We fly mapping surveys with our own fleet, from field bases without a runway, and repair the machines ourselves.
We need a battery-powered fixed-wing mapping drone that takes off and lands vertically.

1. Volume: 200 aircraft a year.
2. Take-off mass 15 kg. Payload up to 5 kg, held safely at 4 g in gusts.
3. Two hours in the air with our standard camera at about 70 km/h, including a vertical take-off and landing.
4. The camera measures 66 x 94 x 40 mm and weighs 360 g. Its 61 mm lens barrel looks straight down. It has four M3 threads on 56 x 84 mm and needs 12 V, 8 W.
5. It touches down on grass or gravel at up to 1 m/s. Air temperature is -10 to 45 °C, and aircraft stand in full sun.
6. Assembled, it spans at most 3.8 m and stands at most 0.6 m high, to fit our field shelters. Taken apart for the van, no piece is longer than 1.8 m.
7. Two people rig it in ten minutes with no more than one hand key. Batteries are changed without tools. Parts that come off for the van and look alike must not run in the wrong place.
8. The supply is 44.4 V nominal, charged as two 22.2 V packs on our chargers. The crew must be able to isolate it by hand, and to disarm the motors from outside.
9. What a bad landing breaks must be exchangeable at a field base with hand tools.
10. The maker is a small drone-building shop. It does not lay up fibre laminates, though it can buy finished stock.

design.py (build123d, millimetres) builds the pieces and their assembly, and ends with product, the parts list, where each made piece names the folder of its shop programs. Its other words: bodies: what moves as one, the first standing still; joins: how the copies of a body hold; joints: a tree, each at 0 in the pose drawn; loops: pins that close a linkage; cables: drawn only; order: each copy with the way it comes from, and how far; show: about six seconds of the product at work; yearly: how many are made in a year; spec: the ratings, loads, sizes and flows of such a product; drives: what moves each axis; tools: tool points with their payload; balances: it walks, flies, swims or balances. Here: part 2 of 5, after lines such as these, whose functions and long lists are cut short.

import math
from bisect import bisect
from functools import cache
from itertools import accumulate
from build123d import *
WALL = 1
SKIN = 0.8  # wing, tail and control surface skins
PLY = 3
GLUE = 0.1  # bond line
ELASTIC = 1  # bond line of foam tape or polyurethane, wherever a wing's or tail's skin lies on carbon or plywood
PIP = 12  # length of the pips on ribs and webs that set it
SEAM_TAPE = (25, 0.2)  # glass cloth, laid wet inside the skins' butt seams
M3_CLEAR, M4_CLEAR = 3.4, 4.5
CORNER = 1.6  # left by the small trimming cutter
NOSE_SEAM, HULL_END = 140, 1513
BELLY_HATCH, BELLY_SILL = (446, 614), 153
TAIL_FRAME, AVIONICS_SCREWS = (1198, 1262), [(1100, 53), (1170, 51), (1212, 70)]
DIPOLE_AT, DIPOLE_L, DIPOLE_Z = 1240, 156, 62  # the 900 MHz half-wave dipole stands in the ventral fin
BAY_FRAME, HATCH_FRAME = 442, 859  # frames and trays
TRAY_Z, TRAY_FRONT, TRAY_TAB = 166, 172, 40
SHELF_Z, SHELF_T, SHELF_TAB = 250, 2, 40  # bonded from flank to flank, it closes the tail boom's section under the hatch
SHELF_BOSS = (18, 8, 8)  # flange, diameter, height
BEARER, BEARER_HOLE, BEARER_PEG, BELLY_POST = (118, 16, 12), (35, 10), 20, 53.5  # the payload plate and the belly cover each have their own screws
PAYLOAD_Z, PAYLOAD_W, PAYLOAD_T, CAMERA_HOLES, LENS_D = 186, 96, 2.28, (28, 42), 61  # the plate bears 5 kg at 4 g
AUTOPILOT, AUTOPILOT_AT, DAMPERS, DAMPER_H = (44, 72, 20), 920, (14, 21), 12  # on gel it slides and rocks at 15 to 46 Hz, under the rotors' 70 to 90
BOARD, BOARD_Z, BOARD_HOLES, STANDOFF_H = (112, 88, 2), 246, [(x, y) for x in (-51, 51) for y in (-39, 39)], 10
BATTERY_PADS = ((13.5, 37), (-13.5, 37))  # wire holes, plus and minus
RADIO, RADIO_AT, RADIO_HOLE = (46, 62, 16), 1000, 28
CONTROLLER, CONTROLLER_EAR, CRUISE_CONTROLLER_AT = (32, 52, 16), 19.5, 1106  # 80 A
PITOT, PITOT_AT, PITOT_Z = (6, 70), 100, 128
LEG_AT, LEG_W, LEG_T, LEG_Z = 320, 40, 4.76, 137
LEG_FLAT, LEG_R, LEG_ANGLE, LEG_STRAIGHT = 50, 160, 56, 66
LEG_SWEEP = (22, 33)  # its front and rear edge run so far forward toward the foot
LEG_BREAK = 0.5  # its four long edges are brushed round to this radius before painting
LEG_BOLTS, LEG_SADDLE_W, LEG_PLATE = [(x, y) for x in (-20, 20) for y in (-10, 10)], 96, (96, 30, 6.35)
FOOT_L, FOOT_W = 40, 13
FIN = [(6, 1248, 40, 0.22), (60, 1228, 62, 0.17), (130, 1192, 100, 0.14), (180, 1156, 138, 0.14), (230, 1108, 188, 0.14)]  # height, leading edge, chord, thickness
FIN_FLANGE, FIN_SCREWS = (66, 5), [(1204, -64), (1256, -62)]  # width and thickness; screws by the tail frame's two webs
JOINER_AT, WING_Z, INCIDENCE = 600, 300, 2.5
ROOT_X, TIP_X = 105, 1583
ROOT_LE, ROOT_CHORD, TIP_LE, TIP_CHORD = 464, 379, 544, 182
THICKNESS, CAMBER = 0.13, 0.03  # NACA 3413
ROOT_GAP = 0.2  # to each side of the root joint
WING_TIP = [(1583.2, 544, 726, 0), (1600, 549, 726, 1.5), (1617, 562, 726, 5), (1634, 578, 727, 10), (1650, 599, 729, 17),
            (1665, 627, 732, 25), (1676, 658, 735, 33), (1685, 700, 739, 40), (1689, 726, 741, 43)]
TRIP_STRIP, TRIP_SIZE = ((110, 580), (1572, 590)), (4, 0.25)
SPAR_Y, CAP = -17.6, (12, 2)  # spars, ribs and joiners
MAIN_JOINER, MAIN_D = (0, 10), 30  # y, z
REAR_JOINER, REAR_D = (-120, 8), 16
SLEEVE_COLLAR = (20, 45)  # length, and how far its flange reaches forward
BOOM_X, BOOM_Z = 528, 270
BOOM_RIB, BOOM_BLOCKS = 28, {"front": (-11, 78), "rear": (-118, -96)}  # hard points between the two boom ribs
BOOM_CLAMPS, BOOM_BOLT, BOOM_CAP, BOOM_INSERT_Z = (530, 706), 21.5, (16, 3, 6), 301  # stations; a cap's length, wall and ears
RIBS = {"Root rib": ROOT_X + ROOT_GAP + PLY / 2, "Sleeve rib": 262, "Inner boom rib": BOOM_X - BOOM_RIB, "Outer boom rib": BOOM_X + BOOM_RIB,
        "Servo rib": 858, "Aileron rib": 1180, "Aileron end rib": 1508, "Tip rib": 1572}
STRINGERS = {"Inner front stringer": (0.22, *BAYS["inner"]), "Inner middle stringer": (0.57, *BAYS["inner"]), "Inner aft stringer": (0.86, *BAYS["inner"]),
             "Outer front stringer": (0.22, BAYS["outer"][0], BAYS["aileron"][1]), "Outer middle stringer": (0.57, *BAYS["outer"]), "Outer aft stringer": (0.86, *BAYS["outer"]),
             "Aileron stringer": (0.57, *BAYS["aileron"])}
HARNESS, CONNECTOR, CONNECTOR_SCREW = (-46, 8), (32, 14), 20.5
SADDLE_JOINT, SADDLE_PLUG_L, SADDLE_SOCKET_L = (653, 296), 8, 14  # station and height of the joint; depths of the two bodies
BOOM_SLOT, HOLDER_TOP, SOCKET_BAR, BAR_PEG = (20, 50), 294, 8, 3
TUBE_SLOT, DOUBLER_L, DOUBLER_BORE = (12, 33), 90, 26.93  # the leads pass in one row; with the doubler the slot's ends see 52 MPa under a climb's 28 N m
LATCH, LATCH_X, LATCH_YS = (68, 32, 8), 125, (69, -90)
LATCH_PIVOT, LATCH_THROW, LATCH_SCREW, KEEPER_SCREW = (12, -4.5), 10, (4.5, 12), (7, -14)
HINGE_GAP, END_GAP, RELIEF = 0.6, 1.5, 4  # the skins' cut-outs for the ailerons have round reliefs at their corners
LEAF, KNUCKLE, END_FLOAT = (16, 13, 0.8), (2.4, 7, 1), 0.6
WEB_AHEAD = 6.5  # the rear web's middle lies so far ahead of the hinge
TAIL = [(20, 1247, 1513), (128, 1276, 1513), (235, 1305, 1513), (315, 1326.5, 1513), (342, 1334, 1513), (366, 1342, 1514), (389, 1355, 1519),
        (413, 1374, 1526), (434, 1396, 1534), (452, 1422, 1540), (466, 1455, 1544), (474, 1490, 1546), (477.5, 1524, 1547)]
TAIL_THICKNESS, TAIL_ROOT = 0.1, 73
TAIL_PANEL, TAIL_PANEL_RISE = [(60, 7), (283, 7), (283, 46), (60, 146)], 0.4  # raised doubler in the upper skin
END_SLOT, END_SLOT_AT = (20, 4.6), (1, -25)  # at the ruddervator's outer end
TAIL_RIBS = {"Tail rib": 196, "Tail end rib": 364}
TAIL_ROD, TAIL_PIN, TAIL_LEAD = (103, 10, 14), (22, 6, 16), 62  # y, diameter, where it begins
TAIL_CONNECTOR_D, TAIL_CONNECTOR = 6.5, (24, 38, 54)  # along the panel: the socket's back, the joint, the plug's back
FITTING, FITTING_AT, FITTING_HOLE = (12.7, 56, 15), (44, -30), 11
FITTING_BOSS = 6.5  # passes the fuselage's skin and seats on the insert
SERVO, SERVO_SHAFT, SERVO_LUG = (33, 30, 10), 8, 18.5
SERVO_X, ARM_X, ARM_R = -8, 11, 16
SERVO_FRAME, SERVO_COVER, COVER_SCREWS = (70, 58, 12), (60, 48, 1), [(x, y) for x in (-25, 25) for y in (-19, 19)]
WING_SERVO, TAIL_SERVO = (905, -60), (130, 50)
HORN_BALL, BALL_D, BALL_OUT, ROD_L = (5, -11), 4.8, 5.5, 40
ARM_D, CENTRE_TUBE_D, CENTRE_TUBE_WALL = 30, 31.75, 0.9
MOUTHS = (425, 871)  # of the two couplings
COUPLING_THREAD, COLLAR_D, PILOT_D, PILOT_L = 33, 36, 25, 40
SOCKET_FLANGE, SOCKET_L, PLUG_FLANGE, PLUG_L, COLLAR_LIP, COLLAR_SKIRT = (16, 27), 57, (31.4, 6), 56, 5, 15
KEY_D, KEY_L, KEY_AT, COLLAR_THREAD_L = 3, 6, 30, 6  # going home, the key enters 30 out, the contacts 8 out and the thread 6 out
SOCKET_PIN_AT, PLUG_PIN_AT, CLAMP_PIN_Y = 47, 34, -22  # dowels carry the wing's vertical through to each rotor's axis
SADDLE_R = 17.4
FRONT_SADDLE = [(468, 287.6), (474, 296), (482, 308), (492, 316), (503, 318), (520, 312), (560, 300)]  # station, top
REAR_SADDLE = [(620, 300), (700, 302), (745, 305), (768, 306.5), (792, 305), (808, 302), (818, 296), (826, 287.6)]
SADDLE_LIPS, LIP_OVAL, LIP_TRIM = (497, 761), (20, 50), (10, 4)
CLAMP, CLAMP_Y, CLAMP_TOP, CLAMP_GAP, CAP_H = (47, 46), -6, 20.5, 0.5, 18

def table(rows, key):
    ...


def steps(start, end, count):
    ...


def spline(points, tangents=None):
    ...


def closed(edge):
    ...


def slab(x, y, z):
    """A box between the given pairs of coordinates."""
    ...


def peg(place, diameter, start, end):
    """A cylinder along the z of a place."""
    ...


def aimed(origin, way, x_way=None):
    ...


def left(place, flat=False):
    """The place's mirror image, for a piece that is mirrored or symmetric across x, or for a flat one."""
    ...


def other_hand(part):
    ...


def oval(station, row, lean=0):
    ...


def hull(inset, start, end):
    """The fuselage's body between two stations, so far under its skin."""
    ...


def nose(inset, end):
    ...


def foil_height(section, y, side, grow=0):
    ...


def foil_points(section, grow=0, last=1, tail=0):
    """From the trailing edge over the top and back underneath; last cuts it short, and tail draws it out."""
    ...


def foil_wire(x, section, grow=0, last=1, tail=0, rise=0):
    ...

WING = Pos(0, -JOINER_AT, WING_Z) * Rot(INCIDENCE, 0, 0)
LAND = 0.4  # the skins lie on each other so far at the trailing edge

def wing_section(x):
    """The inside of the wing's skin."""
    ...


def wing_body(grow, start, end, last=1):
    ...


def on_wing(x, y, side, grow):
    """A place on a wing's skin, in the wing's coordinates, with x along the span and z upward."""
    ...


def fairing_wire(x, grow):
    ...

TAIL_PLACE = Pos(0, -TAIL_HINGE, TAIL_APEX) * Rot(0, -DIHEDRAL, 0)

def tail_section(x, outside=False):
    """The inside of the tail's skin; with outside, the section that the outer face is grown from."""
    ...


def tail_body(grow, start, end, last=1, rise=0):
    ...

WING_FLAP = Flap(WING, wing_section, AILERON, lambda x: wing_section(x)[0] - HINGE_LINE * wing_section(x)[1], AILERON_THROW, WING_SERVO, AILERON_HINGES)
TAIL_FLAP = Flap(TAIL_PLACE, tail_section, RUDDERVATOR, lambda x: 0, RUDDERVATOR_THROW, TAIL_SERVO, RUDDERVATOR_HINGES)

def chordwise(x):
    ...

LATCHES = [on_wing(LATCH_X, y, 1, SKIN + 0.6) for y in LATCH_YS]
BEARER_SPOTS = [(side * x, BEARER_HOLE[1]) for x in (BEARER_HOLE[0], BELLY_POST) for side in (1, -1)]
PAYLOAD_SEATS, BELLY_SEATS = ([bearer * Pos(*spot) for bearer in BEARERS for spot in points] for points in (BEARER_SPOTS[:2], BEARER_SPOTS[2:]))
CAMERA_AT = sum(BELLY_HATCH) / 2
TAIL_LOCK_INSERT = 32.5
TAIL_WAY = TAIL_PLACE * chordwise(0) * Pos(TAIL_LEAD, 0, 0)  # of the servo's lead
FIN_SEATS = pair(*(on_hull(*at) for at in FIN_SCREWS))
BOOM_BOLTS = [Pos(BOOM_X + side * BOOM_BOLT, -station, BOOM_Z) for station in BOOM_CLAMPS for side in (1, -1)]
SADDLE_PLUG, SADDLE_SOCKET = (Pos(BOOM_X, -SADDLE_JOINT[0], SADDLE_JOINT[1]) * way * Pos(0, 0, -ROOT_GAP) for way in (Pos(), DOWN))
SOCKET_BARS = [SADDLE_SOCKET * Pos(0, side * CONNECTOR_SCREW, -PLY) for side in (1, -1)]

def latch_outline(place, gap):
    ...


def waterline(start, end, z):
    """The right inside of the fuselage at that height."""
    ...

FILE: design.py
def make_bearer():
    length, width, height = BEARER
    with BuildPart() as bar:
        Box(length, width, height, align=(Align.CENTER, Align.MIN, Align.MAX))
        with Locations((0, 2.5, -2)):
            Box(2 * BEARER_HOLE[0] - 14, width, height, align=(Align.CENTER, Align.MIN, Align.MAX), mode=Mode.SUBTRACT)
        with BuildSketch(Plane.XZ):
            with Locations((BEARER_PEG, -height / 2), (-BEARER_PEG, -height / 2)):
                Circle(3)
        extrude(amount=PLY)
        chamfer(bar.edges().group_by(Axis.Y)[0], 0.5)
        with Locations(*BEARER_SPOTS):
            Hole(2)
    return bar.part


DAMPER_SPOTS = [(x * DAMPERS[0], y * DAMPERS[1]) for x in (1, -1) for y in (1, -1)]
SHELF_UNITS = [(side * ear, -station) for ear, station in ((RADIO_HOLE, RADIO_AT), (CONTROLLER_EAR, CRUISE_CONTROLLER_AT)) for side in (1, -1)]
SHELF_SPOTS = [*SHELF_UNITS, *((x, y - AUTOPILOT_AT) for x, y in DAMPER_SPOTS)]


def make_avionics_shelf():
    front, back = HATCH_FRAME + PLY / 2, TAIL_FRAME[0] - GLUE
    edge = [min(lower, upper) for lower, upper in zip(*(waterline(front, back, z) for z in (SHELF_Z, SHELF_Z + SHELF_T)))]
    with BuildPart() as shelf:
        with BuildSketch():
            with BuildLine():
                Spline(edge)
                Polyline(edge[0], (SHELF_TAB / 2, -front), (SHELF_TAB / 2, PLY - front), (0, PLY - front))
                Line(edge[-1], (0, -back))
                mirror(about=Plane.YZ)
            make_face()
            with Locations((0, 48 - CRUISE_CONTROLLER_AT), (0, -54 - CRUISE_CONTROLLER_AT)):  # ways for the pusher's supply and its cooling air
                RectangleRounded(32, 36, 10, mode=Mode.SUBTRACT)
            with Locations(*SHELF_SPOTS):
                Circle(SHELF_BOSS[1] / 2 + GLUE, mode=Mode.SUBTRACT)
        extrude(amount=SHELF_T / 2, both=True)
    return shelf.part


def make_shelf_boss():
    """Carries an insert flush with the shelf's top; its flange is bonded under the shelf."""
    flange, diameter, height = SHELF_BOSS
    with BuildPart() as boss:
        add([peg(Pos(), diameter, -height, 0), peg(Pos(0, 0, -SHELF_T - GLUE), flange, -1.5, 0)])
        chamfer(boss.edges().sort_by(Axis.Z)[-1], 0.4)
        Hole(2)
    return boss.part


def autopilot_plate_outline():
    with BuildSketch() as plate:
        RectangleRounded(AUTOPILOT[0] + 4, AUTOPILOT[1] + 4, 5)
        with Locations(*DAMPER_SPOTS):
            Circle(M3_CLEAR / 2, mode=Mode.SUBTRACT)
    return plate.sketch


def make_autopilot_plate():
    with BuildPart() as plate:
        extrude(autopilot_plate_outline(), PLY / 2, both=True)
        add([countersink(Pos(x, y, PLY / 2)) for x, y in DAMPER_SPOTS], mode=Mode.SUBTRACT)
    return plate.part


def make_power_board():
    with BuildPart() as board:
        with BuildSketch():
            RectangleRounded(*BOARD[:2], 4)
            with Locations(*BOARD_HOLES):
                Circle(1.6, mode=Mode.SUBTRACT)
            with Locations(*BATTERY_PADS):
                Circle(2.2, mode=Mode.SUBTRACT)
        extrude(amount=BOARD[2])
    return board.part


CAMERA_SCREWS = [(x * CAMERA_HOLES[0], y * CAMERA_HOLES[1]) for x in (1, -1) for y in (1, -1)]


def make_payload_plate():
    with BuildPart() as plate:
        with BuildSketch():
            RectangleRounded(PAYLOAD_W, BELLY_HATCH[1] - BELLY_HATCH[0] - 3, 6)
            Circle(LENS_D / 2 + 2, mode=Mode.SUBTRACT)
            with Locations(*CAMERA_SCREWS, *((screw.position.X, screw.position.Y + CAMERA_AT) for screw in PAYLOAD_SEATS)):
                Circle(M3_CLEAR / 2, mode=Mode.SUBTRACT)
        extrude(amount=PAYLOAD_T / 2, both=True)
    return plate.part


CLIP_EYE = 16


def make_cable_clip():
    with BuildPart() as clip:
        Cylinder(4, CLIP_EYE - 5, align=(Align.CENTER, Align.CENTER, Align.MAX))
        with BuildSketch(Plane.XZ):
            with Locations((0, -CLIP_EYE)):
                Circle(6)
                Circle(4.5, mode=Mode.SUBTRACT)
                Rectangle(2.5, 8, align=(Align.CENTER, Align.MAX), mode=Mode.SUBTRACT)
        extrude(amount=3, both=True)
        Cylinder(1.15, CLIP_EYE - 6.5, align=(Align.CENTER, Align.CENTER, Align.MAX), mode=Mode.SUBTRACT)
    return clip.part


def make_pitot_mast():
    tube = aimed((0, -PITOT_AT, PITOT_Z), (0, 1, 0))
    with BuildPart() as mast:
        with BuildSketch(Plane.XY.offset(PITOT_Z)):
            with Locations((0, -PITOT_AT)):
                Ellipse(6.5, 18)
        extrude(amount=40)
        add(peg(tube, 14, -19, 22))
        fillet(mast.edges().filter_by(GeomType.CIRCLE).group_by(Axis.Y)[-1], 3)
        add(nose(-GLUE, NOSE_SEAM), mode=Mode.SUBTRACT)
        add([peg(tube, PITOT[0] + GLUE, -3, 30), peg(Pos(0, -PITOT_AT, PITOT_Z), 8, 0, 40)], mode=Mode.SUBTRACT)
    return mast.part


# ---------------------------------------------------------------- Landing gear

LEG_MIDDLE_R = LEG_R + LEG_T / 2
LEG_BEND = LEG_MIDDLE_R * math.radians(LEG_ANGLE)
LEG_L = LEG_FLAT + LEG_BEND + LEG_STRAIGHT  # from the middle to one end, laid flat
LEG_PLACE = Pos(0, -LEG_AT, LEG_Z - LEG_T)
LEG_PLATE_PLACE = Pos(0, -LEG_AT, TRAY_Z - PLY - GLUE - LEG_PLATE[2])


def leg_edges(run):
    """y of the bow's rear and front edge, so far from its middle."""
    return -LEG_W / 2 + LEG_SWEEP[1] * (abs(run) / LEG_L) ** 2.5, LEG_W / 2 + LEG_SWEEP[0] * (abs(run) / LEG_L) ** 3


def along_leg(run):
    """A place in the middle of the bow's thickness."""
    bent = min(max(abs(run) - LEG_FLAT, 0), LEG_BEND)
    place = Pos(min(abs(run), LEG_FLAT), 0, -LEG_R) * Rot(0, math.degrees(bent / LEG_MIDDLE_R), 0) * Pos(max(abs(run) - LEG_FLAT - LEG_BEND, 0), 0, LEG_MIDDLE_R)
    return place if run >= 0 else left(place)


def make_leg_bow():
    def point(run, up):
        at = (along_leg(run) * Pos(0, 0, up * LEG_T / 2)).position
        return at.X, at.Z
    with BuildPart() as bow:
        with BuildSketch(Plane.XZ):
            with BuildLine():
                for side in (1, -1):
                    for up in (1, -1):
                        Line(point(0, up), point(side * LEG_FLAT, up))
                        ThreePointArc(*(point(side * (LEG_FLAT + LEG_BEND * t), up) for t in (0, 0.5, 1)))
                        Line(point(side * (LEG_L - LEG_STRAIGHT), up), point(side * LEG_L, up))
                    Line(point(side * LEG_L, 1), point(side * LEG_L, -1))
            make_face()
        extrude(amount=2 * LEG_W, both=True)
        outline = [along_leg(run) * Wire.make_polygon([(0, y, z) for y, z in zip(leg_edges(run) + leg_edges(run)[::-1], (-6, -6, 6, 6))]) for run in steps(-LEG_L - 4, LEG_L + 4, 20)]
        add(Solid.make_loft(outline), mode=Mode.INTERSECT)
        fillet([edge for edge in bow.edges() if abs((edge @ 1 - edge @ 0).X) > 2 * LEG_T], LEG_BREAK)
        with Locations(*LEG_BOLTS):
            Cylinder(M4_CLEAR / 2, 3 * LEG_T, mode=Mode.SUBTRACT)
    return bow.part


LEG_END = LEG_PLACE * along_leg(LEG_L) * Pos(0, sum(leg_edges(LEG_L)) / 2, 0)
FOOT_PLACE = Pos(LEG_END.position.X - 1, LEG_END.position.Y, 0)


def make_foot():
    socket = FOOT_PLACE.inverse() * LEG_END
    with BuildPart() as foot:
        with BuildSketch():
            SlotOverall(FOOT_L, FOOT_W, rotation=90)
        extrude(amount=socket.position.Z + 2)
        fillet(foot.edges().group_by(Axis.Z)[0], 3)
        with BuildSketch(Plane(socket * chordwise(-1))):
            RectangleRounded(FOOT_L - 2, LEG_T + 4, 2)
        extrude(amount=-8)
        add(socket * slab((-30, 0), (-17.8, 17.8), (-LEG_T / 2 - GLUE, LEG_T / 2 + GLUE)), mode=Mode.SUBTRACT)
    return foot.part


def make_leg_saddle():
    with BuildPart() as saddle:
        with BuildSketch(Plane.XY.offset(LEG_Z)):
            with Locations((0, -LEG_AT)):
                RectangleRounded(LEG_SADDLE_W, LEG_W, 6)
                with Locations(*LEG_BOLTS):
                    Circle(M4_CLEAR / 2, mode=Mode.SUBTRACT)
        extrude(amount=15)
        add(hull(0, LEG_AT - 30, LEG_AT + 30), mode=Mode.SUBTRACT)
    return saddle.part


def leg_plate_outline():
    length, width, _ = LEG_PLATE
    with BuildSketch() as outline:
        Polygon(*((side * x, side * y) for side in (1, -1) for x, y in ((length / 4, -width / 2), (length / 2, -width / 3), (length / 2, width / 3), (length / 4, width / 2))), align=None)
        fillet(outline.vertices(), 4)
    return outline.sketch


def make_leg_plate():
    """Tapped for the legs' screws, which squeeze bow, saddle, skin and block against it."""
    with BuildPart() as plate:
        extrude(leg_plate_outline(), LEG_PLATE[2])
        add([peg(Pos(*bolt), 4, 0, LEG_PLATE[2]) for bolt in LEG_BOLTS], mode=Mode.SUBTRACT)
    return plate.part


def make_leg_block():
    """Solid round the screws and over the saddle's edges."""
    top = TRAY_Z - PLY
    with BuildPart() as block:
        with BuildSketch(Plane.XY.offset(top)):
            with Locations((0, -LEG_AT)):
                RectangleRounded(LEG_SADDLE_W + 12, LEG_W, 4)
                with Locations((-33, 0), (33, 0)):
                    RectangleRounded(14, LEG_W - 8, 3, mode=Mode.SUBTRACT)
                RectangleRounded(28, LEG_W - 8, 3, mode=Mode.SUBTRACT)
                with Locations(*LEG_BOLTS):
                    Circle(M4_CLEAR / 2, mode=Mode.SUBTRACT)
        extrude(amount=-30)
        add(hull(WALL, LEG_AT - 30, LEG_AT + 30), mode=Mode.INTERSECT)
        with BuildSketch(Plane(LEG_PLATE_PLACE)):
            add(leg_plate_outline())
            offset(amount=0.2)
        extrude(amount=2 * LEG_PLATE[2], mode=Mode.SUBTRACT)
    return block.part


def fin_body(start, end, grow, last):
    sections = []
    for z in steps(start, end, 8):
        edge, chord, thickness = table(FIN, z)
        sections.append(closed(spline([Vector(x, y, z) for y, x in foil_points((-edge, chord, thickness, 0), grow, last)])))
    return Solid.make_loft(sections)


def make_ventral_fin():
    """The rear foot, held by screws alone. A bridge inside keeps the aerial from sliding out of the tail frame."""
    (low, edge, chord, _), (width, thickness) = FIN[0], FIN_FLANGE
    front, back = TAIL_FRAME[0] - 8, TAIL_FRAME[1] + 6
    with BuildPart() as fin:
        with BuildSketch(Plane.XY.offset(190)):
            with Locations((0, -(front + back) / 2)):
                RectangleRounded(width, back - front, 8)
        extrude(amount=45)
        add(hull(-thickness, front - 5, back + 5), mode=Mode.INTERSECT)
        add(fin_body(low, FIN[-1][0], 0.6, 1))
        add(fin_body(low + 12, FIN[-1][0] - 2, -0.7, 0.9), mode=Mode.SUBTRACT)
        add(slab((-8, 8), (-DIPOLE_AT - 4, -DIPOLE_AT + 4), (DIPOLE_Z - 3.5, DIPOLE_Z - 0.5)) & fin_body(DIPOLE_Z - 6, DIPOLE_Z + 2, 0, 0.9))
        with BuildSketch():
            with Locations((0, -edge - chord / 2)):
                SlotOverall(chord + 12, FOOT_W, rotation=90)
        extrude(amount=low + 4)
        fillet(fin.edges().group_by(Axis.Z)[0], 3)
        add(hull(-GLUE / 2, 1090, 1310), mode=Mode.SUBTRACT)
        add([peg(seat, M3_CLEAR, -1, thickness + 1) for seat in FIN_SEATS], mode=Mode.SUBTRACT)
    return fin.part


# ---------------------------------------------------------------- Wing and tail panels

def flap_cutout(flap):
    """Plan view of what a control surface takes from the skins."""
    start, end = flap.place.position, (flap.place * Pos(flap.length, 0, 0)).position
    with BuildSketch(Plane((start.X, start.Y, 0), x_dir=(end.X - start.X, end.Y - start.Y, 0))) as cutout:
        with Locations((-END_GAP, HINGE_GAP)):
            RectangleRounded(flap.length + 2 * END_GAP, 100, CORNER, align=(Align.MIN, Align.MAX))
        if flap is WING_FLAP:
            with Locations(*((x, 2 * HINGE_GAP - RELIEF) for x in (0, flap.length))):
                Circle(RELIEF)
        else:
            with Locations(Vector(flap.length, 0) + END_SLOT_AT):
                SlotOverall(*END_SLOT, rotation=90)
    return cutout.sketch


def servo_cutout(flap):
    with BuildSketch(Plane(flap.servo)) as cutout:
        RectangleRounded(SERVO_COVER[0] + 1, SERVO_COVER[1] + 1, 4.5)
    return cutout.sketch


def boom_slot(z):
    """The way for the boom's plug and its socket, through the saddle and the wing's skin."""
    with BuildSketch(Plane.XY.offset(z)) as slot:
        with Locations((BOOM_X, -SADDLE_JOINT[0])):
            RectangleRounded(*BOOM_SLOT, 4)
    return slot.sketch


def boom_bolt_cutout(bolt):
    with BuildSketch(Plane(WING.inverse() * bolt * Pos(0, 0, SADDLE_R + 2))) as cutout:
        Circle(3)
    return cutout.sketch


def wing_skin_cutouts(side):
    if side < 0:
        return [servo_cutout(WING_FLAP), WING.inverse() * boom_slot(BOOM_Z + SADDLE_R), *(boom_bolt_cutout(bolt) for bolt in BOOM_BOLTS)]
    return [latch_outline(latch * Pos(0, 0, -1.3), 0.4) for latch in LATCHES]


@cache
def wing_skin(side):
    with BuildPart() as skin:
        add(wing_body(SKIN, ROOT_X + ROOT_GAP, TIP_X))
        add(wing_body(0, ROOT_X - 5, TIP_X + 5), mode=Mode.SUBTRACT)
        split(bisect_by=Plane((0, 0, side * GLUE / 2), z_dir=(0, 0, side)))
        extrude(flap_cutout(WING_FLAP), 50, both=True, mode=Mode.SUBTRACT)
        for cutout in wing_skin_cutouts(side):
            extrude(cutout, 5, dir=(0, 0, 1), both=True, mode=Mode.SUBTRACT)
    return skin.part


def make_right_upper_wing_skin():
    return wing_skin(1)


def make_left_upper_wing_skin():
    return other_hand(wing_skin(1))


def make_right_lower_wing_skin():
    return wing_skin(-1)


def make_left_lower_wing_skin():
    return other_hand(wing_skin(-1))


@cache
def make_right_wing_nose_tape():
    """Laps both skins inside the leading edge."""
    with BuildPart() as tape:
        add(wing_body(0, SPAR_ENDS[0], SPAR_ENDS[1], 0.04))
        add(wing_body(-SEAM_TAPE[1], ROOT_X, TIP_X, 0.06), mode=Mode.SUBTRACT)
    return tape.part


def make_left_wing_nose_tape():
    return other_hand(make_right_wing_nose_tape())


TRIP_ENDS = [on_wing(x, JOINER_AT - s, 1, SKIN) for x, s in TRIP_STRIP]
TRIP_RUN = TRIP_ENDS[1].position - TRIP_ENDS[0].position
TRIP_PLACE = aimed((TRIP_ENDS[0].position + TRIP_ENDS[1].position) / 2, TRIP_RUN.cross(Plane(TRIP_ENDS[0]).y_dir + Plane(TRIP_ENDS[1]).y_dir).normalized(), TRIP_RUN.normalized()) * Pos(0, 0, GLUE + TRIP_SIZE[1] / 2)


def make_trip_strip():
    with BuildPart() as strip:
        Box(TRIP_RUN.length, *TRIP_SIZE)
    return strip.part


def tip_wire(x, grow, last, setback=0):
    front, back, rise = table(WING_TIP, x)
    front += setback
    return foil_wire(x, (JOINER_AT - front - SKIN, back - front - SKIN - LAND, THICKNESS, CAMBER), grow, last, LAND * (grow > 0), rise)


@cache
def make_right_wing_tip():
    seam = WING_TIP[0][0]
    with BuildPart() as tip:
        add(Solid.make_loft([tip_wire(row[0], SKIN, 1) for row in WING_TIP]))
        add(Solid.make_loft([tip_wire(x, -0.5, 0.88 - (x - seam) / 800, (x - seam) / 25) for x in steps(seam + 1.5, WING_TIP[-5][0], 4)]), mode=Mode.SUBTRACT)
        add(wing_body(-GLUE, TIP_X - 8, seam, 0.9))  # spigot
        add(wing_body(-1.4, TIP_X - 9, seam + 2, 0.82), mode=Mode.SUBTRACT)
    return tip.part


def make_left_wing_tip():
    return other_hand(make_right_wing_tip())


# Ribs and webs cross in half slots

def web_y(flap, x):
    return flap.hinge_y(x) + WEB_AHEAD

def web_limits(section, y, bond=ELASTIC):
    """Bottom, middle and top of a web, a bond line from each skin."""
    top = min(foil_height(section, y + d, 1) for d in (-PLY / 2, PLY / 2)) - bond
    bottom = max(foil_height(section, y + d, -1) for d in (-PLY / 2, PLY / 2)) + bond
    return bottom, (bottom + top) / 2, top


def cap_place(side, depth=ELASTIC + CAP[1] / 2):
    """A spar cap lies on its foam tape, and that against the skin, from the root to the tip rib."""
    ends = [on_wing(x, SPAR_Y, side, -GLUE / 2) * Pos(0, 0, -side * (GLUE + depth)) for x in SPAR_ENDS]
    run = ends[1].position - ends[0].position
    return aimed((ends[0].position + ends[1].position) / 2, run.cross(Plane(ends[0]).y_dir).normalized(), run.normalized())


def cap_face(side, x):
    """Height of a spar cap's inner face."""
    plane = Plane(cap_place(side)).offset(-side * CAP[1] / 2)
    return plane.origin.Z - (plane.z_dir.X * (x - plane.origin.X) + plane.z_dir.Y * (SPAR_Y - plane.origin.Y)) / plane.z_dir.Z


SPAR_ENDS = (RIBS["Root rib"] + PLY / 2, RIBS["Tip rib"] + PLY / 2)  # the root rib stays whole, since it takes the wing's torque to the joiners
SLOT = PLY + 0.3
RIB_PIPS = (0.1, 0.3, 0.5)  # shares of the chord


def rib_face(section, bond):
    return Face(closed(spline([Vector(y, z) for y, z in foil_points(section, -bond, 1 - 18 / section[1])])))


def rib_blank(flap, x):
    section = flap.section(x + PLY / 2)
    with BuildSketch() as blank:
        with Locations(*((section[0] - share * section[1], 0) for share in RIB_PIPS)):
            Rectangle(PIP, 100)
        add(rib_face(section, GLUE), mode=Mode.INTERSECT)
        add(rib_face(section, ELASTIC))
        if flap.span[0] < x < flap.span[1]:
            with Locations((flap.hinge_y(x) + 1.5, 0)):
                Rectangle(100, 60, align=(Align.MAX, Align.CENTER), mode=Mode.SUBTRACT)
        with Locations((web_y(flap, x), web_limits(section, web_y(flap, x))[1])):
            Rectangle(SLOT, 40, align=(Align.CENTER, Align.MAX), mode=Mode.SUBTRACT)
    return blank.sketch


CONNECTOR_FLANGE = 2 * CONNECTOR_SCREW + 8


def root_face(rib):
    """What passes the root joint, on the wing's side and on the fuselage's: the connector's flange, and the latches with their screws or pegs."""
    with BuildSketch() as openings:
        with Locations(HARNESS):
            RectangleRounded(CONNECTOR_FLANGE + 0.3, CONNECTOR[1] + 0.3, 2)
        for latch in LATCHES:
            with Locations(Location((latch.position.Y, latch.position.Z), latch.orientation.X)):
                with Locations((0, -LATCH[2] - GLUE)):
                    Rectangle(LATCH[1] + 0.4, 20, align=(Align.CENTER, Align.MIN))
                with Locations((0, KEEPER_SCREW[1])):
                    with GridLocations(2 * KEEPER_SCREW[0], 0, 2, 1):
                        Circle((PEG_HOLE if rib else M3_CLEAR) / 2)
    return openings.sketch


PLATE_SCREWS = [latch * Pos(ROOT_X - ROOT_GAP - LATCH_X, side * KEEPER_SCREW[0], KEEPER_SCREW[1]) * Rot(0, 90, 0) for latch in LATCHES for side in (1, -1)]
PEG_HOLE, PEG_LEAD_IN = 4.2, 5.2  # in the root rib, for the latch seats
SINK_D = 6.8  # ISO 10642 M3


def countersink(place, hole=M3_CLEAR, rim=SINK_D):
    return Solid.make_cone(hole / 2, rim / 2, (rim - hole) / 2, Plane(place).offset((hole - rim) / 2))


def chord_y(x, fraction):
    edge, chord = wing_section(x)[:2]
    return edge - fraction * chord


BOOM_RIB_WAY = (JOINER_AT - SADDLE_JOINT[0], 10, 32, 18)  # for the leads: y, z, length, height


def wing_rib_outline(name):
    x = RIBS[name]
    section = wing_section(x + PLY / 2)
    edge, chord = section[:2]
    with BuildSketch() as rib:
        add(rib_blank(WING_FLAP, x))
        if x < BOOM_X:
            with Locations(MAIN_JOINER):
                Circle(MAIN_D / 2 + 1 + GLUE, mode=Mode.SUBTRACT)
        if name == "Root rib":
            add(root_face(True), mode=Mode.SUBTRACT)
            with Locations(REAR_JOINER):
                Circle(REAR_D / 2 + 1 + GLUE, mode=Mode.SUBTRACT)
            return rib.sketch
        with Locations((SPAR_Y, (cap_face(1, x) + cap_face(-1, x)) / 2)):
            Rectangle(SLOT, 40, align=(Align.CENTER, Align.MAX), mode=Mode.SUBTRACT)
        for side in (1, -1):
            with Locations(Location((SPAR_Y, cap_face(side, x) + side * (3 - GLUE)), cap_place(side).orientation.X)):
                Rectangle(CAP[0] + 0.4, 6, mode=Mode.SUBTRACT)
        if x < BOOM_X:
            with Locations(MAIN_JOINER):
                Rectangle(-SPAR_Y, 8, align=Align.MAX, mode=Mode.SUBTRACT)
        for y in (chord_y(x, fraction) for fraction, start, end in STRINGERS.values() if start < x < end):
            with Locations((y, web_limits(section, y)[1])):
                Rectangle(SLOT, 40, align=(Align.CENTER, Align.MAX), mode=Mode.SUBTRACT)
        if abs(x - BOOM_X) <= BOOM_RIB:
            with Locations(BOOM_RIB_WAY[:2]):
                SlotOverall(*BOOM_RIB_WAY[2:], mode=Mode.SUBTRACT)
            with Locations(*((centre.Y, centre.Z) for centre in ((WING.inverse() * bar * Pos(0, 0, -SOCKET_BAR / 2)).position for bar in SOCKET_BARS))):
                Circle(BAR_PEG / 2 + GLUE, mode=Mode.SUBTRACT)
        elif x < WING_SERVO[0]:
            with Locations((HARNESS[0], HARNESS[1] * chord / wing_section(BOOM_X)[1])):
                SlotOverall(0.11 * chord, 0.06 * chord, mode=Mode.SUBTRACT)
        if abs(x - BOOM_X) > BOOM_RIB:
            with Locations((edge - 0.13 * chord, 0.016 * chord)):
                SlotOverall(0.12 * chord, 0.05 * chord, rotation=-6, mode=Mode.SUBTRACT)
    return rib.sketch


@cache
def wing_rib(name):
    with BuildPart() as rib:
        extrude(wing_rib_outline(name), PLY / 2, both=True)
    return rib.part


def root_rib(side):
    with BuildPart() as rib:
        add(wing_rib("Root rib"))
        add([countersink(aimed((s.position.Y, s.position.Z, side * PLY / 2), (0, 0, side)), PEG_HOLE, PEG_LEAD_IN) for s in PLATE_SCREWS], mode=Mode.SUBTRACT)
    return rib.part


def make_right_root_rib():
    return root_rib(1)


def make_left_root_rib():
    return root_rib(-1)


def make_sleeve_rib():
    return wing_rib("Sleeve rib")


def make_inner_boom_rib():
    return wing_rib("Inner boom rib")


def make_outer_boom_rib():
    return wing_rib("Outer boom rib")


def make_servo_rib():
    return wing_rib("Servo rib")


def make_aileron_rib():
    return wing_rib("Aileron rib")


def make_aileron_end_rib():
    return wing_rib("Aileron end rib")


def make_tip_rib():
    return wing_rib("Tip rib")


def root_plate_outline():
    with BuildSketch() as plate:
        add(Face(chordwise(ROOT_X).inverse() * fairing_wire(ROOT_X, -GLUE)))
        with Locations((wing_section(ROOT_X)[0] - ROOT_CHORD + 12, 0)):
            Rectangle(40, 40, align=(Align.MAX, Align.CENTER), mode=Mode.SUBTRACT)
        add(root_face(False), mode=Mode.SUBTRACT)
        for at, d in ((MAIN_JOINER, MAIN_D), (REAR_JOINER, REAR_D)):
            with Locations(at):
                Circle(d / 2 + 1 + GLUE, mode=Mode.SUBTRACT)
    return plate.sketch


def root_plate(side):
    with BuildPart() as plate:
        extrude(root_plate_outline(), PLY / 2, both=True)
        add([countersink(aimed((s.position.Y, s.position.Z, side * PLY / 2), (0, 0, side))) for s in PLATE_SCREWS], mode=Mode.SUBTRACT)
    return plate.part


def make_right_root_plate():
    return root_plate(1)


def make_left_root_plate():
    return root_plate(-1)


def web(ends, limits, ribs, stretch=1, pips=(), corner=0):
    """Drawn along the span and up, with a slot from the top for each rib; limits(x) gives bottom, middle and top. A routed slot goes deeper by its corners."""
    with BuildPart() as strip:
        with BuildSketch():
            Polygon(*((x * stretch, limits(x)[k]) for x, k in ((ends[0], 0), (ends[1], 0), (ends[1], 2), (ends[0], 2))), align=None)
            for x in pips:
                bottom, middle, top = limits(x)
                with Locations((x * stretch, middle)):
                    Rectangle(PIP, top - bottom + 2 * (ELASTIC - GLUE))
            with Locations(*((x * stretch, limits(x + PLY / 2)[1] - GLUE - corner) for x in ribs)):
                if corner:
                    RectangleRounded(SLOT, 40, corner, align=(Align.CENTER, Align.MIN), mode=Mode.SUBTRACT)
                else:
                    Rectangle(SLOT, 40, align=(Align.CENTER, Align.MIN), mode=Mode.SUBTRACT)
        extrude(amount=PLY / 2, both=True)
    return strip.part


def make_spar_web():
    return web(SPAR_ENDS, lambda x: (cap_face(-1, x) + GLUE, (cap_face(1, x) + cap_face(-1, x)) / 2, cap_face(1, x) - GLUE), list(RIBS.values())[1:])


WEB_SWEEP = math.atan2(web_y(WING_FLAP, TIP_X) - web_y(WING_FLAP, 0), TIP_X)


def make_rear_web():
    return web((ROOT_X + ROOT_GAP + GLUE, SPAR_ENDS[1] - GLUE), lambda x: web_limits(wing_section(x), web_y(WING_FLAP, x)), RIBS.values(), 1 / math.cos(WEB_SWEEP),
               pips=steps(ROOT_X + 35, TIP_X - 35, 7))


def stringer_sweep(name):
    return math.atan2(chord_y(TIP_X, STRINGERS[name][0]) - chord_y(0, STRINGERS[name][0]), TIP_X)


def stringer(name):
    fraction, start, end = STRINGERS[name]
    return web((start + GLUE, end - GLUE), lambda x: web_limits(wing_section(x), chord_y(x, fraction), GLUE), [x for x in RIBS.values() if start < x < end],
               1 / math.cos(stringer_sweep(name)), corner=CORNER)


def make_inner_front_stringer():
    return stringer("Inner front stringer")


def make_inner_middle_stringer():
    return stringer("Inner middle stringer")


def make_inner_aft_stringer():
    return stringer("Inner aft stringer")


def make_outer_front_stringer():
    return stringer("Outer front stringer")


def make_outer_middle_stringer():
    return stringer("Outer middle stringer")


def make_outer_aft_stringer():
    return stringer("Outer aft stringer")


def make_aileron_stringer():
    return stringer("Aileron stringer")


BLOCK_WALL = 1.4


def round_sleeve(wall, start, end):
    return peg(chordwise(0) * Pos(*MAIN_JOINER), MAIN_D + 2 + 2 * GLUE + 2 * wall, start, end)


@cache
def boom_block(end):
    """An open tub, bonded between the boom ribs. The boom's bolts pull its inserts onto a shoulder; the front one passes the boom's torque to the main sleeve."""
    (back, front), (inner, outer) = BOOM_BLOCKS[end], (BOOM_X + side * (BOOM_RIB - PLY / 2 - GLUE) for side in (-1, 1))
    bolts = [WING.inverse() * bolt * Pos(0, 0, BOOM_INSERT_Z - BOOM_Z) for bolt in (BOOM_BOLTS[:2] if end == "front" else BOOM_BOLTS[2:])]
    inside = wing_body(-GLUE, inner - 5, outer + 5, 0.9)
    with BuildPart() as block:
        add(slab((inner, outer), (back, front), (-20, 40)))
        with BuildPart(mode=Mode.SUBTRACT):
            add(slab((inner + BLOCK_WALL, outer - BLOCK_WALL), (back + BLOCK_WALL, front - BLOCK_WALL), (-20, 40)))
            add(Pos(0, 0, BLOCK_WALL) * inside, mode=Mode.INTERSECT)
        add([peg(bolt, 9.4, -20, 0) for bolt in bolts])
        if end == "front":
            add(round_sleeve(BLOCK_WALL, inner, outer) & slab((inner, outer), (back, front), (-20, 40)))
            add(round_sleeve(0, inner - 1, outer + 1), mode=Mode.SUBTRACT)
        add(inside, mode=Mode.INTERSECT)
        add([hole for bolt in bolts for hole in (peg(bolt, 5, -8, 1), peg(bolt, M4_CLEAR, -20, 0))], mode=Mode.SUBTRACT)
    return block.part


def make_right_front_boom_block():
    return boom_block("front")


def make_left_front_boom_block():
    return other_hand(boom_block("front"))


def make_right_rear_boom_block():
    return boom_block("rear")


def make_left_rear_boom_block():
    return other_hand(boom_block("rear"))


@cache
def make_right_sleeve_collar():
    """Passes the main sleeve's torque to the root rib."""
    (length, reach), start, back = SLEEVE_COLLAR, SPAR_ENDS[0] + GLUE, BOOM_BLOCKS["front"][0]
    with BuildPart() as collar:
        add([round_sleeve(2, start, start + length), slab((start, start + 2), (back, reach), (-20, 40))])
        with BuildSketch(Plane.XY.offset(MAIN_JOINER[1])):
            Polygon((start, 0), (start + length, 0), (start + length, MAIN_D / 2 + 2), (start + 2, reach), (start, reach), align=None)
        extrude(amount=1, both=True)
        add(wing_body(-0.5, ROOT_X, start + length + 5, 0.9), mode=Mode.INTERSECT)
        add([round_sleeve(0, ROOT_X, start + length + 1), slab((ROOT_X, start + length + 1), (back, -40), (-20, 40))], mode=Mode.SUBTRACT)
    return collar.part


def make_left_sleeve_collar():
    return other_hand(make_right_sleeve_collar())


SEAT_T = 8


def make_connector_seat():
    """Bonded behind the root face, so that its connector is screwed in from outside and can be drawn out on its leads."""
    with BuildPart() as seat:
        with BuildSketch(Plane.XY.offset(-PLY)):
            RectangleRounded(CONNECTOR[1] + 9, CONNECTOR_FLANGE, 3)
            RectangleRounded(CONNECTOR[1] + 0.4, CONNECTOR[0] + 0.4, 2, mode=Mode.SUBTRACT)
            with Locations((0, CONNECTOR_SCREW), (0, -CONNECTOR_SCREW)):
                Circle(2, mode=Mode.SUBTRACT)
        extrude(amount=-SEAT_T)
    return seat.part


def make_socket_bar():
    """Pegged between the boom ribs; two of them carry the saddle socket, which is screwed to them from below."""
    reach = BOOM_RIB - PLY / 2 - GLUE
    with BuildPart() as bar:
        add([slab((-reach, reach), (-SOCKET_BAR / 2, SOCKET_BAR / 2), (0, -SOCKET_BAR)), peg(chordwise(0) * Pos(0, -SOCKET_BAR / 2), BAR_PEG, -BOOM_RIB - 1, BOOM_RIB + 1)])
        chamfer(bar.edges().group_by(Axis.X)[0] + bar.edges().group_by(Axis.X)[-1], 0.4)
        Hole(2)
    return bar.part


def make_sleeve_ring():
    """Carries the rear sleeve's outer end."""
    with BuildPart() as ring:
        with BuildSketch():
            Circle(REAR_D / 2 + 4.5)
            Circle(REAR_D / 2 + 1 + GLUE, mode=Mode.SUBTRACT)
        extrude(amount=PLY / 2, both=True)
    return ring.part


RIB_FACE = ROOT_X + ROOT_GAP + PLY - LATCH_X  # the root rib's inner face, from a latch's middle


def make_latch_seat():
    with BuildPart() as seat:
        add(slab((RIB_FACE, LATCH_SCREW[0] + 6), (-LATCH[1] / 2, LATCH[1] / 2), (-LATCH[2], -LATCH[2] - 12)))
        add(slab((RIB_FACE + 2.5, 20), (-7, 7), (-LATCH[2] - 2, -30)), mode=Mode.SUBTRACT)
        add([peg(Pos(RIB_FACE, side * KEEPER_SCREW[0], KEEPER_SCREW[1]) * Rot(0, -90, 0), 4, 0, PLY - 0.3) for side in (1, -1)])
        add([peg(Pos(LATCH_SCREW[0], side * LATCH_SCREW[1], -LATCH[2]), 3.5, -13, 0) for side in (1, -1)], mode=Mode.SUBTRACT)
    return seat.part


TAIL_TIP = TAIL[-1][0]


def tail_doubler(grow):
    with BuildPart() as patch:
        with BuildSketch():
            Polygon(*TAIL_PANEL, align=None)
            if not grow:
                offset(amount=-SKIN, kind=Kind.INTERSECTION)
        extrude(amount=20)
        add(tail_body(grow, TAIL_ROOT - 5 * (not grow) + ROOT_GAP, TAIL_PANEL[1][0] + 5, rise=TAIL_PANEL_RISE), mode=Mode.INTERSECT)
    return patch.part


@cache
def tail_skin(side):
    with BuildPart() as skin:
        add(tail_body(SKIN, TAIL_ROOT + ROOT_GAP, TAIL_TIP))
        if side > 0:
            add(tail_doubler(SKIN))
            add(tail_doubler(0), mode=Mode.SUBTRACT)
        add(tail_body(0, TAIL_ROOT - 5, TAIL_TIP - SKIN), mode=Mode.SUBTRACT)
        split(bisect_by=Plane((0, 0, side * GLUE / 2), z_dir=(0, 0, side)))
        extrude(flap_cutout(TAIL_FLAP), 50, both=True, mode=Mode.SUBTRACT)
        if side < 0:
            extrude(servo_cutout(TAIL_FLAP), 5, both=True, mode=Mode.SUBTRACT)
    return skin.part


def make_right_upper_tail_skin():
    return tail_skin(1)


def make_left_upper_tail_skin():
    return other_hand(tail_skin(1))


def make_right_lower_tail_skin():
    return tail_skin(-1)


def make_left_lower_tail_skin():
    return other_hand(tail_skin(-1))


def make_tail_nose_tape():
    start, end = TAIL_ROOT + 9, TAIL[7][0]
    with BuildPart() as tape:
        add(tail_body(0, start, end, 0.05))
        add(tail_body(-SEAM_TAPE[1], start - 3, end + 3, 0.08), mode=Mode.SUBTRACT)
    return tape.part


FITTING_FLOOR = 0.5


@cache
def make_right_tail_root():
    start, spigot = TAIL[0][0], TAIL_ROOT + 8
    rods = [(chordwise(0) * Pos(y, 0, 0), d) for y, d, _ in (TAIL_ROD, TAIL_PIN)]
    way = TAIL_PLACE.inverse() * TAIL_WAY
    with BuildPart() as root:
        add(tail_body(SKIN, start, TAIL_ROOT))
        add(tail_body(-GLUE, TAIL_ROOT - 1, spigot, 0.68))
        with BuildPart(mode=Mode.SUBTRACT):
            add(tail_body(-1.4, start + 1, spigot + 1, 0.66))
            add([peg(place, d + 3.2, 0, spigot + 2) for place, d in rods] + [peg(way, TAIL_CONNECTOR_D + 3.2, 0, TAIL_ROOT)], mode=Mode.SUBTRACT)
            add(slab((TAIL_ROOT - 2, TAIL_ROOT), (-70, 200), (-20, 20)), mode=Mode.SUBTRACT)
        add(TAIL_PLACE.inverse() * hull(-0.3, 1225, HULL_END + 8), mode=Mode.SUBTRACT)
        extrude(flap_cutout(TAIL_FLAP), 50, both=True, mode=Mode.SUBTRACT)
        add([peg(place, d + GLUE, 0, spigot + 1) for place, d in rods], mode=Mode.SUBTRACT)
        add([peg(way, TAIL_CONNECTOR_D + 2 * GLUE, 0, TAIL_CONNECTOR[2] + GLUE), peg(way, 4.5, 0, spigot)], mode=Mode.SUBTRACT)
        add(Pos(*FITTING_AT) * slab((-FITTING[0] / 2 - GLUE, FITTING[0] / 2 + GLUE), (-FITTING[1] / 2 - GLUE, FITTING[1] / 2 + GLUE), (FITTING_FLOOR, 20)), mode=Mode.SUBTRACT)
    return root.part


def make_left_tail_root():
    return other_hand(make_right_tail_root())


FITTING_SEAT = TAIL_LOCK_INSERT - FITTING_AT[0]  # the end of its boss


def make_tail_fitting():
    """Its screw clamps the boss to the fuselage's insert, so the bond carries no preload; the root's pocket holds it on all sides."""
    width, length, height = FITTING
    with BuildPart() as fitting:
        with BuildSketch():
            with BuildLine():
                Polyline((-length / 2, 8), (-length / 2, FITTING_FLOOR), (length / 2, FITTING_FLOOR), (length / 2, 8), (14, 8), (5, height + 1), (-5, height + 1), (-14, 8), close=True)
            make_face()
            fillet(vertices().filter_by(lambda v: v.Y > 7), 4)
        extrude(amount=width / 2, both=True)
        add(peg(Pos(0, FITTING_HOLE), FITTING_BOSS, FITTING_SEAT, 0))
        add(peg(Pos(0, FITTING_HOLE), M3_CLEAR, FITTING_SEAT, width), mode=Mode.SUBTRACT)
    return fitting.part


def tail_rib(name):
    x = TAIL_RIBS[name]
    with BuildPart() as rib:
        with BuildSketch():
            add(rib_blank(TAIL_FLAP, x))
            if name == "Tail rib":
                with Locations((TAIL_ROD[0], 0)):
                    Circle(TAIL_ROD[1] / 2 + GLUE, mode=Mode.SUBTRACT)
            with Locations((52, 0)):
                SlotOverall(50, 9, mode=Mode.SUBTRACT)
        extrude(amount=PLY / 2, both=True)
    return rib.part


def make_tail_rib():
    return tail_rib("Tail rib")


def make_tail_end_rib():
    return tail_rib("Tail end rib")


def make_tail_web():
    return web((TAIL_ROOT + GLUE, TAIL_RIBS["Tail end rib"] + PLY / 2), lambda x: web_limits(tail_section(x), WEB_AHEAD), TAIL_RIBS.values(),
               pips=(TAIL_ROOT + 40, TAIL_RIBS["Tail end rib"] - 15))


# ---------------------------------------------------------------- Control surfaces: a formed tray under a flat top

END_DRAFT = 0.07


def flap_body(flap, inset, past=0):
    """The tray's outside, or with the skin as inset its inside, which reaches so far past the rim."""
    sections = []
    for end, way in ((0, 1), (flap.length, -1)):
        edge, rim = -flap.chord(end), -SKIN - GLUE + past
        nose_y = -HINGE_GAP - inset / math.cos(flap.bevel) + rim * math.tan(flap.bevel)
        trailing = [(edge, -2 * SKIN + inset * 0.9), (edge - SKIN * 0.8 * (not inset), rim)]
        sections.append(Wire.make_polygon([(end + way * (inset - z * END_DRAFT), y, z) for y, z in ((nose_y, rim), flap.heel(end, inset), *trailing)]))
    return Solid.make_loft(sections, ruled=True)


def leaf_notches(flap):
    """The hinges' leaves pass the tray's nose, between its wall and the top."""
    with BuildSketch() as notches:
        with Locations(*((x, 0) for x in flap.hinges)):
            RectangleRounded(LEAF[0] + 4, 6, CORNER)
    return notches.sketch


@cache
def flap_tray(flap):
    with BuildPart() as tray:
        add(flap_body(flap, 0))
        add(flap_body(flap, SKIN, 1), mode=Mode.SUBTRACT)
        extrude(leaf_notches(flap), -10, mode=Mode.SUBTRACT)
    return tray.part


def flap_top(flap):
    with BuildPart() as top:
        with BuildSketch():
            Polygon((0, -HINGE_GAP), (0, -flap.chords[0] - LAND), (flap.length, -flap.chords[1] - LAND), (flap.length, -HINGE_GAP), align=None)
        extrude(amount=SKIN / 2, both=True)
    return top.part


def make_right_aileron():
    return flap_tray(WING_FLAP)


def make_left_aileron():
    return other_hand(flap_tray(WING_FLAP))


def make_right_ruddervator():
    return flap_tray(TAIL_FLAP)


def make_left_ruddervator():
    return other_hand(flap_tray(TAIL_FLAP))


def make_aileron_top():
    return flap_top(WING_FLAP)


def make_ruddervator_top():
    return flap_top(TAIL_FLAP)


HORN_T = 3


def make_horn():
    with BuildPart() as horn:
        add(slab((-8, 8), (-2, -26), (0, -1.5)))
        with BuildSketch(Plane.YZ):
            with BuildLine():
                Polyline((-2, -1), (-24, -1), (HORN_BALL[0] - 1.5, HORN_BALL[1] - 3.2), (HORN_BALL[0] + 1.5, HORN_BALL[1] + 3.2), close=True)
            make_face()
            with Locations(HORN_BALL):
                Circle(3.6)
                Circle(1.1, mode=Mode.SUBTRACT)
        extrude(amount=HORN_T / 2, both=True)
    return horn.part


COVER_TOP = 0.5  # the frame's face, over the skin's inside
SERVO_LUG_T = 2


@cache
def servo_frame(flap):
    length, width, height = SERVO_FRAME
    x = flap.servo.position.X
    inside = wing_body(-GLUE, x - 45, x + 45) if flap is WING_FLAP else tail_body(-GLUE, x - 45, x + 45)
    lug_seat = 1 + (SERVO[2] + SERVO_LUG_T) / 2
    with BuildPart() as frame:
        with BuildSketch(Plane.XY.offset(-2)):
            RectangleRounded(length, width, 8)
        extrude(amount=4.5)
        with BuildSketch(Plane.XY.offset(2.5)):
            with Locations((SERVO_X, 0)):
                RectangleRounded(SERVO[0] + 4, SERVO[1] + 4, 2)
                RectangleRounded(10, 2 * SERVO_LUG + 8, 2)
        extrude(amount=height - 2.5)
        with Locations(*((x, y, 2.5) for x, y in COVER_SCREWS)):
            Cylinder(2.8, 5.5, align=(Align.CENTER, Align.CENTER, Align.MIN))
        add(flap.servo.inverse() * inside, mode=Mode.INTERSECT)
        with BuildSketch(Plane.XY.offset(COVER_TOP)):
            RectangleRounded(SERVO_COVER[0] + 1, SERVO_COVER[1] + 1, 4.5)
        extrude(amount=-3, mode=Mode.SUBTRACT)
        add(slab((SERVO_X - SERVO[0] / 2 - 0.2, ARM_X), (-SERVO[1] / 2 - 0.2, SERVO[1] / 2 + 0.2), (0, 20)), mode=Mode.SUBTRACT)
        add(slab((ARM_X - 4, ARM_X + 9), (-SERVO[1] / 2 - 0.2, SERVO_COVER[1] / 2 - 1), (0, 20)), mode=Mode.SUBTRACT)  # room for the arm
        add(slab((SERVO_X - 3.4, SERVO_X + 3.4), (-SERVO_LUG - 2.8, SERVO_LUG + 2.8), (0, lug_seat)), mode=Mode.SUBTRACT)
        add(slab((-40, 0), (-3, 3), (3.5, 20)), mode=Mode.SUBTRACT)  # way for the lead
        add([peg(Pos(x, y, 0), 1.7, 0, 14) for x, y in COVER_SCREWS + [(SERVO_X, SERVO_LUG), (SERVO_X, -SERVO_LUG)]], mode=Mode.SUBTRACT)
    return frame.part


def make_right_wing_servo_frame():
    return servo_frame(WING_FLAP)


def make_left_wing_servo_frame():
    return other_hand(servo_frame(WING_FLAP))


def make_right_tail_servo_frame():
    return servo_frame(TAIL_FLAP)


def make_left_tail_servo_frame():
    return other_hand(servo_frame(TAIL_FLAP))


@cache
def make_right_servo_cover():
    length, width, thickness = SERVO_COVER
    hood = Plane.YZ.offset(ARM_X + 1.5)
    with BuildPart() as cover:
        with BuildSketch(Plane.XY.offset(COVER_TOP)):
            RectangleRounded(length, width, 4)
            with Locations(*COVER_SCREWS):
                Circle(1.2, mode=Mode.SUBTRACT)
        extrude(amount=-thickness)
        for inset, mode in ((0, Mode.ADD), (1, Mode.SUBTRACT)):  # a hood over the arm, open aft
            with BuildSketch(hood):
                Polygon((23.5 - inset, inset), (23.5 - inset, -16 + inset), (-13 - 12 * inset, -16 + inset), (-13 - 12 * inset, inset), align=None)
                fillet(vertices().group_by(Axis.X)[-1].sort_by(Axis.Y)[0], 6 - inset)
            extrude(amount=8.5 - inset, both=True, mode=mode)
    return cover.part


def make_left_servo_cover():
    return other_hand(make_right_servo_cover())


# ---------------------------------------------------------------- Booms

def along_boom(diameter, start, end):
    return peg(aimed((0, 0, BOOM_Z), (0, -1, 0)), diameter, start, end)


def lip_trim(station, turn):
    """What lies beyond the oval end of a saddle's lip, square to the wing's skin; y points to the lip's root."""
    reach, depth = LIP_TRIM
    with BuildPart() as trim:
        with BuildSketch(Plane(Pos(-BOOM_X, 0, 0) * WING * on_wing(BOOM_X, JOINER_AT - station, 1, SKIN) * Rot(0, 0, turn))):
            Rectangle(2 * SADDLE_R, 2 * reach)
            Ellipse(*LIP_OVAL, align=(Align.CENTER, Align.MIN), mode=Mode.SUBTRACT)
        extrude(amount=depth, both=True)
    return trim.part


def saddle(rows, clamp, trim):
    """Open below: two bolts draw a cap, the boom and the saddle up against the wing's hard point."""
    sections = [oval(s, (SADDLE_R, BOOM_Z - SADDLE_R, top, BOOM_Z, min(3, 2 + (top - BOOM_Z - SADDLE_R) / 15), 2))
                for s in steps(rows[0][0], rows[-1][0], 14) for top in table(rows, s)]
    with BuildPart() as fairing:
        add(Solid.make_loft(sections))
        with BuildSketch(Plane.XY.offset(BOOM_Z)):
            with Locations((0, -clamp)):
                RectangleRounded(2 * BOOM_BOLT + 10, BOOM_CAP[0], 5)
        extrude(amount=BOOM_INSERT_Z - BOOM_Z)
        split(bisect_by=Plane.XY.offset(BOOM_Z + CLAMP_GAP))
        add(Pos(-BOOM_X, 0, 0) * WING * wing_body(SKIN + GLUE, BOOM_X - 30, BOOM_X + 30), mode=Mode.SUBTRACT)
        add(trim, mode=Mode.SUBTRACT)
        add([along_boom(CENTRE_TUBE_D, 0, 1000), *(peg(Pos(side * BOOM_BOLT, -clamp, BOOM_Z), M4_CLEAR, 0, 40) for side in (1, -1))], mode=Mode.SUBTRACT)
        if rows is REAR_SADDLE:
            extrude(Pos(-BOOM_X, 0, 0) * boom_slot(BOOM_Z), 40, mode=Mode.SUBTRACT)
    return fairing.part


def make_boom_cap():
    length, wall, ear = BOOM_CAP
    with BuildPart() as cap:
        with BuildSketch():
            RectangleRounded(2 * BOOM_BOLT + 10, length, 5)
        extrude(amount=-ear)
        with Locations(Rot(90, 0, 0)):
            Cylinder(CENTRE_TUBE_D / 2 + wall, length)
            Cylinder(CENTRE_TUBE_D / 2, length, mode=Mode.SUBTRACT)
        split(bisect_by=Plane.XY.offset(-CLAMP_GAP), keep=Keep.BOTTOM)
        add([peg(Pos(side * BOOM_BOLT, 0, 0), *hole) for side in (1, -1) for hole in ((M4_CLEAR, -ear, 0), (9.4, -30, -ear))], mode=Mode.SUBTRACT)
    return cap.part


@cache
def make_right_front_saddle():
    return saddle(FRONT_SADDLE, BOOM_CLAMPS[0], lip_trim(SADDLE_LIPS[0], 0))


def make_left_front_saddle():
    return other_hand(make_right_front_saddle())


@cache
def make_right_rear_saddle():
    return saddle(REAR_SADDLE, BOOM_CLAMPS[1], lip_trim(SADDLE_LIPS[1], 180))


def make_left_rear_saddle():
    return other_hand(make_right_rear_saddle())


CENTRE_TUBE = (MOUTHS[0] + SOCKET_FLANGE[1], MOUTHS[1] - SOCKET_FLANGE[1])
CENTRE_TUBE_BORE = CENTRE_TUBE_D - 2 * CENTRE_TUBE_WALL
TUBE_PINS = [(MOUTHS[0] + SOCKET_PIN_AT - CENTRE_TUBE[0], 0), (MOUTHS[1] - SOCKET_PIN_AT - CENTRE_TUBE[0], 0)]
PIN_TIGHT, PIN_FREE = KEY_D - 0.02, KEY_D + 0.1


def make_centre_tube():
    with BuildPart() as tube:
        with BuildSketch(Plane.YZ):
            Circle(CENTRE_TUBE_D / 2)
            Circle(CENTRE_TUBE_BORE / 2, mode=Mode.SUBTRACT)
        extrude(amount=CENTRE_TUBE[1] - CENTRE_TUBE[0])
        with BuildSketch():
            with Locations((SADDLE_JOINT[0] - CENTRE_TUBE[0], 0)):
                SlotOverall(*TUBE_SLOT[::-1])
            with Locations(*TUBE_PINS):
                Circle(PIN_FREE / 2)
        extrude(amount=CENTRE_TUBE_D, mode=Mode.SUBTRACT)
    return tube.part


def make_tube_doubler():
    """Bonded in the centre tube, under its slot; the plug holder's spigot lines the two slots up."""
    with BuildPart() as doubler:
        Cylinder(SOCKET_SPIGOT / 2, DOUBLER_L)
        chamfer(doubler.edges().sort_by(Axis.Z)[-1], 0.5)
        Hole(DOUBLER_BORE / 2)
        with BuildSketch(Plane.XZ):
            SlotOverall(*TUBE_SLOT[::-1], rotation=90)
        extrude(amount=-CENTRE_TUBE_D, mode=Mode.SUBTRACT)
    return doubler.part


def make_plug_holder():
    """Bonded on the centre tube, whose axis is its origin. Its spigot shields the leads from the slot's edges."""
    (width, length), floor = TUBE_SLOT, SADDLE_PLUG.position.Z - SADDLE_PLUG_L - BOOM_Z
    with BuildPart() as holder:
        with BuildSketch():
            RectangleRounded(BOOM_SLOT[0] - 0.4, BOOM_SLOT[1] - 0.4, 4)
        extrude(amount=HOLDER_TOP - BOOM_Z)
        chamfer(holder.edges().group_by(Axis.Z)[-1], 1)
        with Locations(Rot(90, 0, 0)):
            Cylinder(CENTRE_TUBE_D / 2 + GLUE, 2 * BOOM_SLOT[1], mode=Mode.SUBTRACT)
        with BuildSketch(Plane.XY.offset(floor)):
            SlotOverall(length - 0.3, width - 0.3, rotation=90)
        extrude(amount=DOUBLER_BORE / 2 - 1.5 - floor)
        with BuildSketch(Plane.XY.offset(floor)):
            RectangleRounded(CONNECTOR[1] + 2 * GLUE, CONNECTOR[0] + 2 * GLUE, 2)
        extrude(amount=SADDLE_PLUG_L, mode=Mode.SUBTRACT)
        with BuildSketch():
            SlotOverall(length - 2.7, width - 2.7, rotation=90)
        extrude(amount=floor, mode=Mode.SUBTRACT)
    return holder.part


# Half sections of the coupling, as (radius, z) from the socket's mouth
SOCKET_SPIGOT = 29.85
SOCKET_OUTSIDE = [(COUPLING_THREAD / 2 - 0.8, 0), (COUPLING_THREAD / 2, -0.8), (COUPLING_THREAD / 2, -SOCKET_FLANGE[0] + 2.5), (COUPLING_THREAD / 2 - 0.8, -SOCKET_FLANGE[0] + 2.5),
                  (COUPLING_THREAD / 2 - 0.8, -SOCKET_FLANGE[0]), (17, -SOCKET_FLANGE[0]), (17, -SOCKET_FLANGE[1]), (SOCKET_SPIGOT / 2, -SOCKET_FLANGE[1]),
                  (SOCKET_SPIGOT / 2, -SOCKET_L + 0.5), (SOCKET_SPIGOT / 2 - 0.5, -SOCKET_L)]
PLUG_BORE, PLUG_NECK_BORE, PLUG_SPIGOT_BORE, PLUG_SPIGOT, PILOT_PLAY = 21, 16, 25, ARM_D - 2.1, 0.06
PLUG_NECK = (-7, 11)  # thick-walled at the flange and under the groove
PLUG_INSIDE = [(PLUG_SPIGOT_BORE / 2, PLUG_L), (PLUG_SPIGOT_BORE / 2, PLUG_NECK[1] + (PLUG_SPIGOT_BORE - PLUG_NECK_BORE) / 2), *((PLUG_NECK_BORE / 2, z) for z in PLUG_NECK[::-1]),
               (PLUG_BORE / 2, PLUG_NECK[0] - (PLUG_BORE - PLUG_NECK_BORE) / 2), (PLUG_BORE / 2, -PILOT_L)]
O_RING, GROOVE_W, GROOVE_AT = (26, 1.5), 2, PLUG_FLANGE[1] + 2.8  # squeezed 20% by the collar's lip, which it keeps from shaking loose

PLUG_OUTSIDE = [((PILOT_D - PILOT_PLAY) / 2 - 0.7, -PILOT_L), ((PILOT_D - PILOT_PLAY) / 2, -PILOT_L + 0.7), ((PILOT_D - PILOT_PLAY) / 2, 0), (PLUG_FLANGE[0] / 2, 0),
                (PLUG_FLANGE[0] / 2, PLUG_FLANGE[1]), (PLUG_SPIGOT / 2, PLUG_FLANGE[1]), (PLUG_SPIGOT / 2, PLUG_L - 0.5), (PLUG_SPIGOT / 2 - 0.5, PLUG_L)]
KEYWAY, KEY_FUNNEL = (PIN_FREE, 14), 6  # width and reach from the axis; the lead-in's diameter
KEY, PLUG_PIN = (Pos(0, 0, z) * Rot(90, 0, 0) for z in (-KEY_AT, PLUG_PIN_AT))  # underneath
SOCKET_PIN = Pos(0, 0, -SOCKET_PIN_AT) * Rot(-90, 0, 0)  # on top
CLAMP_PIN = Pos(0, CLAMP_PIN_Y, 0)
KEY_START, SOCKET_PIN_START, PLUG_PIN_START, CLAMP_PIN_START = 7.7, 9.7, 8.9, 13.5  # from the tube's axis


def make_arm_socket():
    with BuildPart() as socket:
        with BuildSketch(Plane.XZ):
            Polygon(*SOCKET_OUTSIDE, (PILOT_D / 2, -SOCKET_L), (PILOT_D / 2, -0.5), (PILOT_D / 2 + 0.5, 0), align=None)
        revolve()
        add(slab((-KEYWAY[0] / 2, KEYWAY[0] / 2), (0, -KEYWAY[1]), (-SOCKET_L, 0)), mode=Mode.SUBTRACT)
        add([countersink(Pos(0, -PILOT_D / 2, 0), 0.2, KEY_FUNNEL), peg(SOCKET_PIN, PIN_TIGHT, 0, 20)], mode=Mode.SUBTRACT)
    return socket.part
